Hand-over after the visit to the biobank

They need a hinged cardboard freezer box for 2 ml cryovials. It lives in metal racks over liquid nitrogen and is sometimes dipped in it. They and their partner sites will take 200,000 a year.

**Contents.** 100 vials, ten rows by ten, because their records address samples that way. A vial is 12.4 mm across and 48 to 49 mm high, with a cap of up to 12.6 mm, and weighs 4 g full. The usual hole for it is 12.7 mm clear. Vials must drop in and lift out without force. At least 12 mm of each must stand free for gloved fingers or forceps, and at least half its height must be held upright.

**Rack.** The tightest bays are 135 mm wide, 135 mm deep and 54 mm high. The shut box must slide in and out.

**Handling.**
- Empty, it should weigh under 75 g, since whole racks are hoisted by hand.
- On the bench, four full boxes get stacked on a shut one: allow 20 N.
- The lid stays attached. It opens to at least 110° with less than 1 N at its front edge when dry, then stands open without tipping the empty box.
- An empty box stood on edge must stay shut.
- They expect a thousand openings from a box.

**Environment.** Down to -196 °C, with frost and meltwater each time it comes out. After a dip, liquid nitrogen must run out within a minute when the box is tilted, and must also have a way out when it stands on a flat shelf. Boiling gas must be able to escape.

**Appearance and cleaning.** The outside is to be orange, their colour for this collection, and must bear wiping with 70% ethanol.

# The design

**Ten vials across a 135 mm bay**

Width is the hardest requirement. Ten holes of 12.7 mm take 127 mm, so 8 mm remains for nine partitions, two base walls, two lid skirts, all coverings and the play.

Partitions of 0.25 mm card give 10 x 12.7 + 9 x 0.25 = 129.25 mm inside. Four thicknesses of 0.8 mm board add 3.2 mm, six layers of glued covering at 0.12 mm add 0.72 mm, and 0.4 mm of side play twice adds 0.8 mm. The total is 133.97 mm, which leaves 1.03 mm in the bay. Board of 1.0 mm would give 134.8 mm, too close for a frosted box. Partitions of 0.4 mm would give 135.3 mm, which doesn't go in.

The other loads are small. A hundred vials weigh 3.9 N, and the stack puts 20 N on the rim.

**Single walls, taped and wrapped**

A folding carton with doubled base walls would lock without tape. Covered, it would be 1.6 mm wider, at 135.6 mm, and about 15 g heavier, at 78 g. It fails on both counts.

So the base is a single-walled tray of 0.8 mm card, a white-lined chipboard. Folded board springs back, so a kraft tape stay ties each upright corner. A glued wrap of thin 0.1 mm card doubles that tie with its laps and covers the cut front and side rims with a 13 mm turn-in. The wrap carries the orange coat, left off where glue must hold.

If all 20 N lands on one side wall, the wall must not buckle. Taken as a free column 50 mm high, less the width of its drain, it bears π² x 1,500 MPa x 4.5 mm⁴ / 50² = 27 N. The stiffness is an assumed value for dry board.

**A grid that lets vials in and nitrogen out**

A hundred card tubes would put two walls between neighbours: 10 x (12.7 + 0.5) = 132 mm inside, and 136.7 mm outside. Crossed strips need only one, so nine divider strips and nine cross strips form the cells.

The strips are 33 mm high, so a 48 mm vial is held over two thirds of its height and stands 15 mm free. Slots 0.5 mm wide, with flared mouths, let the 0.25 mm strips drop together.

Slots of equal depth would leave tabs 16.5 mm tall in the divider strips' top edge, where a badly aimed vial lands. Such a tab buckles at about 0.3 N (π²EI/4L², with 2,000 MPa assumed). The divider slots are therefore only 6 mm deep, which raises this to about 2 N. The cross strips take the other 27 mm from below.

Holes in the floor alone would be closed by a flat shelf. Each side wall instead has a slot 24.5 mm long through its bottom fold, reaching 3.4 mm up the outside. About 2.5 mm of that is above the floor's surface. Notches in the divider strips and the flared mouths of the cross strips lead the liquid there.

**A lid that guides itself and leaves a handhold**

The lid has a top and three skirts, 26 mm deep overall. They overlap the walls by 24.9 mm and leave 25.8 mm of base to hold. Full-depth skirts would cover that handhold and the drains. Nothing seals, so gas leaves round the skirts.

The front skirt swings outward as it rises. Its edge clears the rim at about atan(24.9/132) = 11°. It has 0.3 mm of play over the base's laps.

The side skirts have 0.28 mm at their taped front corners. They are folded 2° past square, so their free rear ends want to stand 24 x sin 2° - 0.28 = 0.56 mm inside the wall faces. They rub there and hold the lid without a catch. They run on 1 mm behind the top, so that on shutting they meet the rim nearest the hinge first.

**Two plies at the hinge**

One paper strip outside would carry the lid, but a backward pull on the open lid would peel it. The hinge therefore has a 0.1 mm kraft paper strip outside and a 0.1 mm cloth inside. Each has a 13 mm lap on the lid.

I estimate that 1 N of backward pull at the front edge puts 0.8 N on each millimetre of hinge. The cloth takes it in shear: 0.8 / 13 = 0.06 MPa in the glue. With the cloth across it, the rear rim lies 0.15 mm below the lid, which leaves room for the cloth's lap there.

**Cutting and folding 200,000 a year**

At this volume steel-rule dies suit every piece.
- **Board:** it is cut flat and folded hot over a form, which asks for an inside radius of one thickness and relieved corners.
- **Wraps:** they are coated, cut, glued and rolled up the walls, so their corners are mitred.
- **Stays:** they are cut from heat-seal tape and pressed hot round the corners.
- **Hinge plies:** they are cut and creased, then glued in a jig.
- **Strips:** they are cut in two patterns and meshed.

Board, card, kraft paper, tape, cloth and glue are bought as stock. There are no bought components.

**Order of assembly**

1. Fold the base core and tape its four corners.
2. Glue the hinge strip to the rear wall, then wrap the base over it.
3. Glue the inner hinge inside the rear wall and across its rim.
4. Mesh the grid and lower it in.
5. Fold, tape and wrap the lid. Slide its rear edge between the hinge plies and glue both.

**Check against the brief**

- **100 places, ten by ten:** met.
- **Vials drop in and out without force:** to be tested. Every hole is at least 12.7 mm with the strips centred. With all play pushed one way, a wall cell closes to about 12.4 mm and the vial must nudge a strip back.
- **Free height 12 mm, half the vial held:** met, at 15 mm and 33 mm.
- **Vial height 49 mm:** met. At least 49.8 mm is clear under the lid, also below the cloth and with the front resting on the rim.
- **Rack bay:** met when dry at the drawn sizes, 134.0 mm wide, 133.5 mm deep and 52.0 mm high over the hinge lap. Only 1.0 mm is left in width, so the tolerances of stock, cutting and folding must be added up before release. To be tested with frost.
- **Mass under 75 g:** met, at 63 g (about 84 cm³ at 0.75 g/cm³).
- **20 N on the lid:** to be tested on boxes that have been frosted. The 27 N above is for dry board and falls below 20 N at a stiffness under about 1,130 MPa, so the value for damp board must be found first.
- **Opening to 110°:** met. The lid swings to 202°, where its front edge meets the bench.
- **Under 1 N when dry:** to be tested; about 0.3 N expected.
- **Standing open:** met with the lid laid back; to be tested at 110°. The lid's weight passes over the hinge at about 94°, but outweighs an estimated 3 N mm from the creases only from about 107°. Laid level, it pulls with 0.18 N x 75 mm = 14 N mm against the base's 28 N mm, so the empty box stands.
- **Shut on edge when empty:** to be tested, as it rests on friction.
- **A thousand openings, and glue and hinge at -196 °C:** to be tested.
- **Draining within a minute:** to be tested. The way out on a flat shelf is met.
- **Gas escape:** met, as nothing seals.
- **Frost and meltwater each time:** not shown. The bare card inside needs a water-resistant coat, or the biobank must confirm that boxes can dry between uses.
- **Orange outside:** met, but for a few cut edges.
- **Ethanol wiping:** to be tested on the coat.

Some weak spots stay open. A full box turned over can open; it needs a catch or band, which isn't in the model yet. Frost may raise the opening force to about 3 N, and the biobank has yet to say whether that will do. The grid is loose, so a frozen-in vial can lift it; the cross strips' ends should be glued to the walls. The inside is mostly bare card and must be left to dry, and steam softens the board.

design.py (build123d, millimetres) builds the pieces and their assembly, and ends with product, the parts list, where each made piece names the folder of its shop programs. Its other words: bodies: what moves as one, the first standing still; joins: how the copies of a body hold; joints: a tree, each at 0 in the pose drawn; after: joints that move first; holds_by: the pair that keeps a setting, or hand, or load; loose: taken away before the rest moves; flexible: thin and springy; stops: copies that meet at the end of a range; order: each copy with the way it comes from, and how far; show: about six seconds of the product at work; prop: only held or worked on; flexes: a piece that bends as the hinge; slings: cloth or cord fast to two bodies; carries: the load of its use; yearly: how many are made in a year; spec: the ratings, loads, sizes and flows of such a product.

FILE: design.py
"""Hinged cardboard freezer box for 100 cryovials: two paper-wrapped board trays, a hinge of paper and cloth and a slotted divider."""

from math import radians, sin, tan

from build123d import *


# Stock
BOARD = 0.8  # white-lined chipboard of base and lid: the thickest that leaves the vials their width and the lid its play
PAPER = 0.1  # wraps, hinge strip and the cloth of the inner hinge
TAPE = 0.05  # heat-seal corner tape, pressed into the board until it lies in the glue line
STRIP = 0.25  # solid divider card, grain upright: the thickest that leaves ten standard cells in a row
GLUE = 0.02  # under all paper
SKIN = PAPER + GLUE

# Divider
CELLS = 10
CELL = 12.7  # standard cryovial hole, clear between strips and from a strip to the turn-in
PITCH = CELL + STRIP
STRIP_HEIGHT = 33
STRIP_PLAY = 0.05  # at each end, as the grid passes the turn-ins
SLOT = 0.5  # parallel and wider than the card, so that the strips drop together
TAB = 6  # depth of the slots that open upward: a vial that lands between them meets a short, stiff tab
FLARE = 2  # width and depth of a slot's lead-in; on the floor it lets nitrogen through

# Both trays
CORNER = 0.5  # radius of the upright corners
HEEL = 1.0  # inside radius of a wrap round the floor or top; it bridges the board's fold as it would an open score
FOOT = PAPER + HEEL  # where that radius ends
TUCK = 0.15  # inside radius of the paper over a cut edge of board
TURN_IN = 13
STAY_LEG = 9  # tape 19 wide
MARGIN = 0.1  # between a lap or stay and the folds above and below it
MITRE = 0.06  # each wall of a wrap ends so far short of the corner's diagonal
LAP_TAPER = 2  # a lap's foot rises so much toward its end

# Base
INSIDE = CELLS * PITCH - STRIP  # between the turn-ins
DEPTH = 50  # clear height of the standard cryobox
SEAT = 0.15  # between the rear rim and the lid's top, room for the inner hinge
FLOOR = SKIN + BOARD
RIM = FLOOR + DEPTH - SEAT
BASE_HALF = INSIDE / 2 + SKIN + BOARD  # to the outside of the board
LAP = 12  # on top of the front's paper and the hinge strip, since a folded wall can't step over a lap under it
DRAIN_LENGTH, DRAIN_HEIGHT, DRAIN_RADIUS = 24.5, 3.4, 2.4  # it reaches as far into the floor as up the wall

# Lid
SKIRT = 26
SIDE_PLAY, FRONT_PLAY = 0.4, 0.3  # from the wall to a side skirt's board, and from the laps to the front skirt
# The stays keep the side skirts square and clear at the front; their free rear ends twist in on to the walls, drawn flat
TOE_FREE = 2  # degrees that they are folded past square, so that those ends rub and hold the lid
TAIL = 1  # they run on so far behind the top, and meet the rim at the hinge first, like scissors
LID_HALF = BASE_HALF + SKIN + SIDE_PLAY + BOARD  # to the outside of the board
LID_X = SIDE_PLAY - FRONT_PLAY - 2 * SKIN
LID_TOP = RIM + SEAT + BOARD + SKIN
SEAM = 1.4  # behind the corner's radius; the front's lap ends there on the stay, and doesn't run on under the side's paper
OPEN = 45
IN_USE, LAID_BACK = 120, 202.2  # opened to reach the vials, and laid back on the bench

# Hinge
HINGE_X = BASE_HALF + GLUE  # the lid turns about the rear outer edge of the rim
SPINE = 0.7  # radius of the hinge strip over the lid's rear edge
CREASE = 0.6  # its radius at the rim
LID_REAR = HINGE_X - SPINE - LID_X  # where the lid's top ends
SKIRT_REAR = LID_REAR + TAIL
HINGE_WIDTH = 2 * (BASE_HALF - CORNER)
INNER_WIDTH = INSIDE - 2 * MARGIN
HINGE_LAP = 13  # of either ply on the lid

# Standard cryovial, 2 ml
VIAL_D, VIAL_HEIGHT, VIAL_CHAMFER = 12.4, 48, 1
CAP_D, CAP_HEIGHT, CAP_RADIUS = 12.6, 8, 0.5
VIAL_LIFT, VIAL_AWAY = 55, 190  # clear of the rim, and of the lid's swing


class Tray:
    """Sizes of a square tray that lies on its floor or top."""

    def __init__(self, half, board, height):
        self.half, self.board, self.height = half, board, height
        self.fold = 2 * board
        self.floor, self.knee = half - self.fold, SKIN + self.fold  # where that fold begins and ends
        self.flat = half + GLUE - HEEL  # where the wrap's heel begins
        self.end = half - CORNER  # where an upright corner begins
        self.head = height - PAPER - TUCK  # where the wrap turns over the rim


# Worked out
BASE, LID = Tray(BASE_HALF, BOARD, RIM), Tray(LID_HALF, BOARD, SKIRT)
LAP_FOOT = FOOT + MARGIN
STRIP_LENGTH = INSIDE - 2 * STRIP_PLAY
STATIONS = [(i - CELLS / 2) * PITCH for i in range(1, CELLS)]
STAY_RADIUS = CORNER + GLUE - TAPE
STAY_RUNS = (STAY_LEG, (STAY_RADIUS, 90), STAY_LEG)
BASE_LAP = (SKIN, (CORNER + GLUE, 90), LAP)
LID_LAP = ((CORNER + GLUE, 90), SEAM - MITRE)
REAR_RUNS = ((HEEL + SKIN, 90), BASE.head - 2 * MARGIN - FOOT - SKIN)
NOSE_RUNS = ((BOARD / 2 + GLUE, 180), TURN_IN - BOARD / 2 - SKIN)
CREASE_RUN = CREASE * tan(radians(OPEN / 2))
HINGE_RUNS = (RIM - LAP_FOOT - CREASE_RUN, (CREASE, -OPEN), LID_TOP + GLUE - RIM - SPINE - CREASE_RUN, (SPINE, 90), HINGE_LAP)
INNER_FLAT = BOARD + 2 * GLUE - TUCK - TUCK / tan(radians(OPEN / 2)) + (SEAT - SKIN) / sin(radians(OPEN))
INNER_RUNS = (TURN_IN - PAPER - TUCK, (TUCK + PAPER, -90), INNER_FLAT, (TUCK, 180 - OPEN), HINGE_LAP)
BOTTOM = (Align.CENTER, Align.CENTER, Align.MIN)


def folded(start, heading, runs, thickness=PAPER):
    """Section of a folded sheet, along its left face. A run is a length, or a fold (radius, degrees to the left)."""
    at, way = Vector(start), Vector(heading)
    with BuildSketch() as section:
        with BuildLine():
            for run in runs:
                edge = JernArc(at, way, *run) if isinstance(run, tuple) else Line(at, at + way * run)
                at, way = edge @ 1, edge % 1
            offset(amount=thickness, side=Side.RIGHT)
        make_face()
    return section.sketch


def band(start, heading, runs, width, thickness=PAPER):
    """That section in the XZ plane, so wide along y."""
    with BuildPart() as sheet:
        with BuildSketch(Plane.XZ):
            add(folded(start, heading, runs, thickness))
        extrude(amount=width / 2, both=True)
    return sheet.part


def board_runs(tray):
    return (tray.fold - tray.board, 90), tray.height - SKIN - tray.knee


def wall_runs(tray):
    """A wall of a wrap, tight on its board: round the heel, up, across the cut edge and down inside."""
    return (HEEL, 90), tray.head - FOOT, (TUCK, 90), tray.board + 2 * GLUE - 2 * TUCK, (TUCK, 90), TURN_IN - PAPER - TUCK


def board_tray(tray):
    """A cross of board folded up; the side walls butt on the front and rear."""
    start = (tray.floor, SKIN + tray.board)
    with BuildPart() as core:
        with Locations((0, 0, SKIN)):
            Box(2 * tray.floor, 2 * tray.floor, tray.board, align=BOTTOM)
        with PolarLocations(0, 2):
            add(band(start, (1, 0), board_runs(tray), 2 * tray.end, tray.board))
        with PolarLocations(0, 2, start_angle=90):
            add(band(start, (1, 0), board_runs(tray), 2 * (tray.half - tray.board - GLUE), tray.board))
        with GridLocations(2 * tray.half, 2 * tray.half, 2, 2):  # corner reliefs
            Box(2 * tray.fold, 2 * tray.fold, tray.knee, align=BOTTOM, mode=Mode.SUBTRACT)
    return core.part


def notch(tray, seam):
    """Points (y, z) round what a wall of a wrap leaves free for a lap."""
    out, top = tray.half + tray.board, tray.head - MARGIN / 2
    return [(out, FOOT), (out, top), (tray.end - seam, top), (tray.end - seam, FOOT + LAP_TAPER), (tray.end, FOOT)]


def wrap_wall(tray, runs, seam=0):
    """A wall of a wrap on the +x side. Its heel and its rim are mitred, and close the corners under and over the laps."""
    out = tray.half + tray.board
    with BuildPart() as room:
        with BuildSketch(Plane.YZ.offset(tray.half)):
            Polygon(*notch(tray, seam), align=None)
        extrude(amount=tray.board / 2, both=True)
    with BuildPart() as wall:
        add(band((tray.flat, PAPER), (1, 0), runs, 2 * out))
        with BuildSketch():
            Polygon((MITRE, 0), (out + MITRE, -out), (out + MITRE, out), align=None)
        extrude(amount=2 * tray.height, both=True, mode=Mode.INTERSECT)
        add(room.part, mode=Mode.SUBTRACT)
        split(bisect_by=Plane.XZ, keep=Keep.BOTTOM)
        mirror(about=Plane.XZ)
    return wall.part


def wrap_laps(tray, runs):
    """The two laps of a wall on the +x side."""
    tip = tray.end - runs[-1]
    with BuildPart() as laps:
        with BuildSketch(Plane.XY.offset(LAP_FOOT)):
            add(folded((tray.half + GLUE, tray.end), (0, 1), runs))
        extrude(amount=tray.head - MARGIN - LAP_FOOT)
        with BuildSketch(Plane.XZ):
            Polygon((tip, LAP_FOOT), (tray.end, LAP_FOOT), (tip, LAP_FOOT + LAP_TAPER), align=None)
        extrude(amount=2 * tray.half, both=True, mode=Mode.SUBTRACT)
        mirror(about=Plane.XZ)
    return laps.part


def stay(tray):
    """Tape round an upright corner, whose centre is the origin."""
    with BuildPart() as tape:
        with BuildSketch():
            add(folded((STAY_RADIUS, -STAY_LEG), (0, 1), STAY_RUNS, TAPE))
        extrude(amount=tray.head - MARGIN - LAP_FOOT)
    return tape.part


def drains():
    """The room of both drain slots, across the bottom edges of the side walls."""
    with BuildPart() as slots:
        with BuildSketch(Plane.XZ):
            RectangleRounded(DRAIN_LENGTH, 2 * DRAIN_HEIGHT, DRAIN_RADIUS)
        extrude(amount=2 * BASE_HALF, both=True)
        with BuildSketch():
            with GridLocations(0, 2 * (BASE_HALF + SKIN), 1, 2):
                RectangleRounded(DRAIN_LENGTH, 2 * DRAIN_HEIGHT, DRAIN_RADIUS)
        extrude(amount=DRAIN_HEIGHT, both=True, mode=Mode.INTERSECT)
    return slots.part


def hinge_room(half):
    """What the lid leaves free behind its top, between the tails of its skirts."""
    with BuildPart() as room:
        with Locations((LID_REAR + TAIL / 2, 0, 0)):
            Box(TAIL, 2 * half, LID.knee, align=BOTTOM)
    return room.part


def slotted_strip(depth):
    """Lies flat, slots toward +y."""
    side = [(FLARE / 2, 0), (SLOT / 2, -FLARE), (SLOT / 2, -depth)]
    with BuildPart() as strip:
        with BuildSketch() as outline:
            Rectangle(STRIP_LENGTH, STRIP_HEIGHT)
            chamfer(outline.vertices(), BOARD)  # clears the folds of the floor
            with Locations([(x, STRIP_HEIGHT / 2) for x in STATIONS]):
                Polygon(*[(-x, y) for x, y in side], *reversed(side), align=None, mode=Mode.SUBTRACT)
        extrude(amount=STRIP / 2, both=True)
    return strip.part


def make_base_core():
    with BuildPart() as core:
        add(board_tray(BASE))
        add(drains(), mode=Mode.SUBTRACT)
    return core.part


def make_base_stay():
    return stay(BASE)


def make_base_wrap():
    with BuildPart() as wrap:
        Box(2 * BASE.flat, 2 * BASE.flat, PAPER, align=BOTTOM)
        add(wrap_wall(BASE, REAR_RUNS, seam=LAP + MITRE))  # on the hinge strip, between the laps
        with PolarLocations(0, 3, start_angle=90, angular_range=270):  # front and sides
            add(wrap_wall(BASE, wall_runs(BASE)))
        with PolarLocations(0, 2, start_angle=90):
            add(wrap_laps(BASE, BASE_LAP))
        add(drains(), mode=Mode.SUBTRACT)
    return wrap.part


def make_lid_core():
    """Lies on its top, as it is folded."""
    with BuildPart() as core:
        add(board_tray(LID))
        split(bisect_by=Plane.YZ, keep=Keep.BOTTOM)
        extrude(core.faces().sort_by(Axis.X)[-1], amount=SKIRT_REAR)  # no rear skirt
        add(hinge_room(LID_HALF), mode=Mode.SUBTRACT)
    return core.part


def make_lid_stay():
    return stay(LID)


def make_lid_wrap():
    """Lies on its top, as it is folded."""
    with BuildPart() as nose:  # round a skirt's rear end; it leads the skirt down past the rim
        with BuildSketch(Plane.XY.offset(LID.knee)):
            add(folded((SKIRT_REAR, -LID_HALF - GLUE), (1, 0), NOSE_RUNS))
        extrude(amount=LID.head - MARGIN - LID.knee)
    with BuildPart() as wrap:
        Box(2 * LID.flat, 2 * LID.flat, PAPER, align=BOTTOM)
        with PolarLocations(0, 2, start_angle=90):  # side skirts
            add(wrap_wall(LID, wall_runs(LID), seam=SEAM))
        split(bisect_by=Plane.YZ, keep=Keep.BOTTOM)
        extrude(wrap.faces().sort_by(Axis.X)[-1], amount=SKIRT_REAR)  # no rear skirt
        add(hinge_room(LID.flat), mode=Mode.SUBTRACT)
        add(nose.part.mirror(Plane.XZ))
        with BuildSketch(Plane.XZ):  # the mitre between the two turn-ins of a skirt
            with Locations((SKIRT_REAR, LID.head)):
                Rectangle(4 * TURN_IN, 2 * MARGIN, rotation=45)
        extrude(amount=LID_HALF - BOARD, both=True, mode=Mode.SUBTRACT)
        split(bisect_by=Plane.XZ, keep=Keep.BOTTOM)
        mirror(about=Plane.XZ)
        with PolarLocations(0, 1, start_angle=180):  # front skirt
            add(wrap_wall(LID, wall_runs(LID)))
            add(wrap_laps(LID, LID_LAP))
    return wrap.part


def make_hinge_strip():
    """Up the bare rear wall under the wrap, creased at the rim, and over the lid's rear edge; its foot is the origin."""
    return band((0, 0), (0, 1), HINGE_RUNS, HINGE_WIDTH)


def make_inner_hinge():
    """Cloth tape up inside the rear wall, across its rim and on to the lid's bare underside; its foot is the origin."""
    # It takes a backward pull on the lid in shear, which would peel the hinge strip
    return band((0, 0), (0, 1), INNER_RUNS, INNER_WIDTH)


def make_divider_strip():
    with BuildPart() as strip:
        add(slotted_strip(TAB))
        with BuildSketch():  # notches on the floor let nitrogen run to the drains
            with Locations([(x, -STRIP_HEIGHT / 2) for x in STATIONS]):
                RegularPolygon(FLARE, 4)
        extrude(amount=STRIP, both=True, mode=Mode.SUBTRACT)
    return strip.part


def make_cross_strip():
    return slotted_strip(STRIP_HEIGHT - TAB)


def make_cryovial():
    with BuildPart() as vial:
        Cylinder(VIAL_D / 2, VIAL_HEIGHT - CAP_HEIGHT, align=BOTTOM)
        with Locations((0, 0, VIAL_HEIGHT - CAP_HEIGHT)):
            Cylinder(CAP_D / 2, CAP_HEIGHT, align=BOTTOM)
        chamfer(vial.edges().sort_by(Axis.Z)[0], VIAL_CHAMFER)
        fillet(vial.edges().sort_by(Axis.Z)[-1], CAP_RADIUS)
    return vial.part


PIVOT = Vector(HINGE_X, 0, RIM)
LID_AT = Pos(PIVOT) * Rot(0, OPEN, 0) * Pos(-PIVOT) * Pos(LID_X, 0, LID_TOP) * Rot(180, 0, 0)
GRID_Z = FLOOR + STRIP_HEIGHT / 2
VIAL_AT = (3.5 * PITCH, -4.5 * PITCH, FLOOR)  # in a cell at the wall

if __name__ == "__main__":
    base_stay, lid_stay, strip, cross_strip = make_base_stay(), make_lid_stay(), make_divider_strip(), make_cross_strip()
    lid_corner = Pos(LID.end, LID.end, LAP_FOOT)
    assembly = Compound(children=[
        Location() * make_base_core(),  # Base core-1
        *[Rot(0, 0, a) * Pos(BASE.end, BASE.end, LAP_FOOT) * base_stay for a in (0, 90, 180, 270)],  # Base stay
        Location() * make_base_wrap(),  # Base wrap-1
        *[Pos(x, 0, GRID_Z) * Rot(0, 0, 90) * Rot(90, 0, 0) * strip for x in STATIONS],  # Divider strip
        *[Pos(0, y, GRID_Z) * Rot(-90, 0, 0) * cross_strip for y in STATIONS],  # Cross strip
        LID_AT * make_lid_core(),  # Lid core-1
        LID_AT * Rot(0, 0, 90) * lid_corner * lid_stay,  # Lid stay-1
        LID_AT * Rot(0, 0, 180) * lid_corner * lid_stay,  # Lid stay-2
        LID_AT * make_lid_wrap(),  # Lid wrap-1
        Pos(HINGE_X, 0, LAP_FOOT) * make_hinge_strip(),  # Hinge strip-1
        Pos(INSIDE / 2, 0, RIM - TURN_IN) * make_inner_hinge(),  # Inner hinge-1
        Pos(VIAL_AT) * make_cryovial(),  # Cryovial-1
    ])

ORANGE = "#d85420 paint"
BASE_STAYS = [f"Base stay-{i}" for i in range(1, 5)]
LID_STAYS = ["Lid stay-1", "Lid stay-2"]
LOWER = [f"Divider strip-{i}" for i in range(1, CELLS)]
UPPER = [f"Cross strip-{i}" for i in range(1, CELLS)]
RUB = ["Lid wrap-1", "Base wrap-1"]  # the side skirts' rear ends on the walls
WIDE = IN_USE - OPEN
UP = [0, 0, 1]
WALL_GRIP = [5 - BASE_HALF, -BASE_HALF - SKIN, (RIM - SKIRT) / 2]  # near a corner, under the skirts
LID_GRIP = list((LID_AT * Pos(-LID_HALF - SKIN, LID_HALF - 5, SKIRT - 3)).position)  # a thumb at the front skirt's corner
LID_PUSH = list((LID_AT * Pos(5 - LID_HALF, 0, 0)).position)  # a fingertip on the top, at its front edge
CAP_GRIP = [*VIAL_AT[:2], FLOOR + VIAL_HEIGHT - CAP_HEIGHT / 2]

product = {
    "name": "Hinged cardboard freezer box, 100 places",
    "yearly": 200000,
    "pieces": {
        "Base core": {"folder": "base_core", "material": "card", "finish": "white card"},
        "Base stay": {"folder": "base_stay", "material": "kraft paper", "finish": "white card", "flexible": True},
        "Base wrap": {"folder": "base_wrap", "material": "card", "finish": ORANGE, "flexible": True},
        "Divider strip": {"folder": "divider_strip", "material": "card", "finish": "white card"},
        "Cross strip": {"folder": "cross_strip", "material": "card", "finish": "white card"},
        "Lid core": {"folder": "lid_core", "material": "card", "finish": "white card"},
        "Lid stay": {"folder": "lid_stay", "material": "kraft paper", "finish": "white card", "flexible": True},
        "Lid wrap": {"folder": "lid_wrap", "material": "card", "finish": ORANGE, "flexible": True},
        "Hinge strip": {"folder": "hinge_strip", "material": "kraft paper", "finish": ORANGE, "flexible": True},
        "Inner hinge": {"folder": "inner_hinge", "material": "fabric", "finish": "#d85420 cloth", "flexible": True},
        "Cryovial": {"bought": "cryovial 2 ml, 12.4 x 48, filled", "material": "PP", "finish": "white plastic", "grams": 4, "prop": True},
    },
    "bodies": {"base": ["Base core-1"], "lid": ["Lid core-1", "Lid wrap-1", *LID_STAYS], "vial": ["Cryovial-1"]},
    "joins": [
        *[[copy, "Base core-1", "glue"] for copy in [*BASE_STAYS, "Base wrap-1"]],
        *[[copy, "Lid core-1", "glue"] for copy in [*LID_STAYS, "Lid wrap-1"]],
        *[[copy, "Base wrap-1", "glue"] for copy in BASE_STAYS],
        *[[copy, "Lid wrap-1", "glue"] for copy in LID_STAYS],
        *[["Hinge strip-1", copy, "glue"] for copy in ("Base core-1", "Base wrap-1", "Lid wrap-1")],
        *[["Inner hinge-1", copy, "glue"] for copy in ("Base core-1", "Lid core-1")],
        *[[copy, "Base core-1", "rests"] for copy in [*LOWER, *UPPER]],
        *[[upper, lower, "rests"] for upper in UPPER for lower in LOWER],  # slot in slot
    ],
    "joints": [
        {"name": "lid", "type": "hinge", "on": "base", "moves": "lid", "at": list(PIVOT), "axis": [0, 1, 0],
         "range": [-OPEN, LAID_BACK - OPEN], "flexes": "Hinge strip-1", "holds_by": RUB},
        {"name": "vial", "type": "slide", "on": "base", "moves": "vial", "at": VIAL_AT, "axis": UP,
         "range": [0, VIAL_AWAY], "loose": True, "after": {"lid": WIDE}},
    ],
    "slings": [["Inner hinge-1", "base", "lid"]],  # cloth that is fast to both and folds with the hinge strip
    "stops": [
        {"joint": "lid", "at": -OPEN, "between": ["Lid core-1", "Base wrap-1"]},
        {"joint": "lid", "at": LAID_BACK - OPEN, "between": ["Lid wrap-1", "Base wrap-1"]},  # its front reaches the bench as its rear edge meets the wall
    ],
    "order": [
        {"put": ["Base core-1"]},
        *[{"put": [copy], "from": way, "travel": 20} for copy, way in zip(BASE_STAYS, ([1, 1, 0], [-1, 1, 0], [-1, -1, 0], [1, -1, 0]))],
        {"put": ["Hinge strip-1"], "from": [1, 0, 0], "travel": 30},
        {"put": ["Base wrap-1"], "from": [0, 0, -1], "travel": 60},  # both wraps go on flat and are folded round their board
        {"put": ["Inner hinge-1"], "from": [-1, 0, 0], "travel": 30},
        {"group": "grid", "steps": [{"put": LOWER}, {"put": UPPER, "from": UP, "travel": 40}]},
        {"put": ["@grid"], "from": UP, "travel": 60},
        {"put": ["Cryovial-1"], "from": UP, "travel": 60},  # the user's, put in later under the open lid
        {"group": "lid", "steps": [
            {"put": ["Lid core-1"]},
            {"put": ["Lid stay-1"], "from": [-1, -1.4, 1], "travel": 20},
            {"put": ["Lid stay-2"], "from": [-1, 1.4, 1], "travel": 20},
            {"put": ["Lid wrap-1"], "from": [1, 0, 1], "travel": 40},
        ]},
        {"put": ["@lid"], "from": [-1, 0, 1], "travel": 60},  # between the two plies of the hinge
    ],
    "show": [
        {"move": {"lid": WIDE}, "seconds": 1.2},
        {"move": {"vial": VIAL_LIFT}, "seconds": 1},
        {"move": {"vial": 0}, "seconds": 1},
        {"move": {"lid": -OPEN}, "seconds": 1.8},
        {"move": {"lid": 0}, "seconds": 1},
    ],
    "carries": [{"on": ["Base core-1"], "newtons": 4}],  # 100 full vials
    "spec": {
        "mates": [
            ["Base wrap-1", "cryobox"],  # with the lid shut, 133.5 x 134 x 52
            ["Base core-1", "cryovial hole"],  # the floor of the 100 cells that strips and walls form
        ],
        "wetted": [],  # the sample stays in its vial
        "meets": ["water", "ethanol", "liquid nitrogen"],  # water and ethanol only as frost and as a wipe of the coated faces
        "range_c": [-196, 121],  # dry
        "size": [133, 134, None],
        "grams": 63,
        "loads": [{"on": "Base wrap-1", "newtons": 20, "way": [0, 0, -1], "at": [0, -BASE_HALF, RIM]}],  # four boxes on the shut lid
        "acts": [  # forces of a dry box with one vial; a full one weighs 4.5 N
            {"act": "slide out of rack", "mate": "cryobox bay", "from": 0, "to": 135, "grip": "Base wrap-1", "at": WALL_GRIP,
             "by": ["friction of the wrap on the shelf"], "curve": [[0, 0], [1, 0.35], [5, 0.25], [135, 0.25]], "source": "worked"},
            {"act": "lift", "mate": "bench", "from": 0, "to": 100, "grip": "Base wrap-1", "at": WALL_GRIP,
             "by": ["weight"], "curve": [[0, 0], [1, 0.62], [100, 0.62]], "source": "worked"},
            {"act": "tilt to drain", "mate": "bench", "from": 0, "to": 20, "grip": "Base wrap-1", "at": WALL_GRIP,
             "by": ["weight"], "curve": [[0, 0.31], [20, 0.28]], "source": "worked"},
            {"act": "open lid", "joint": "lid", "from": -OPEN, "to": WIDE, "grip": "Lid wrap-1", "at": LID_GRIP, "hold": "Base wrap-1",
             "by": [RUB, "Hinge strip-1", "Inner hinge-1", "weight"],
             "curve": [[-OPEN, 0.27], [-34, 0.27], [-25, 0.24], [0, 0.17], [45, 0.03], [WIDE, -0.02]], "source": "worked"},
            {"act": "tube from hole", "joint": "vial", "from": 0, "to": VIAL_LIFT, "grip": "Cryovial-1", "at": CAP_GRIP, "hold": "Base wrap-1",
             "by": ["weight"], "curve": [[0, 0.04], [VIAL_LIFT, 0.04]], "source": "worked"},
            {"act": "tube into hole", "joint": "vial", "from": VIAL_LIFT, "to": 0, "grip": "Cryovial-1", "at": CAP_GRIP, "hold": "Base wrap-1",
             "by": ["weight"], "curve": [[VIAL_LIFT, -0.04], [0, -0.04]], "source": "worked"},
            {"act": "shut lid", "joint": "lid", "from": WIDE, "to": -OPEN, "grip": "Lid wrap-1", "at": LID_PUSH, "hold": "Base wrap-1",
             "by": [RUB, "Hinge strip-1", "Inner hinge-1", "weight"],
             "curve": [[WIDE, 0.07], [45, 0.06], [0, 0.03], [-25, 0.05], [-34, 0.07], [-OPEN, 0.07]], "source": "worked"},
            {"act": "slide into rack", "mate": "cryobox bay", "from": 135, "to": 0, "grip": "Base wrap-1", "at": WALL_GRIP,
             "by": ["friction of the wrap on the shelf"], "curve": [[135, 0.25], [0, 0.25]], "source": "worked"},
        ],
    },
}
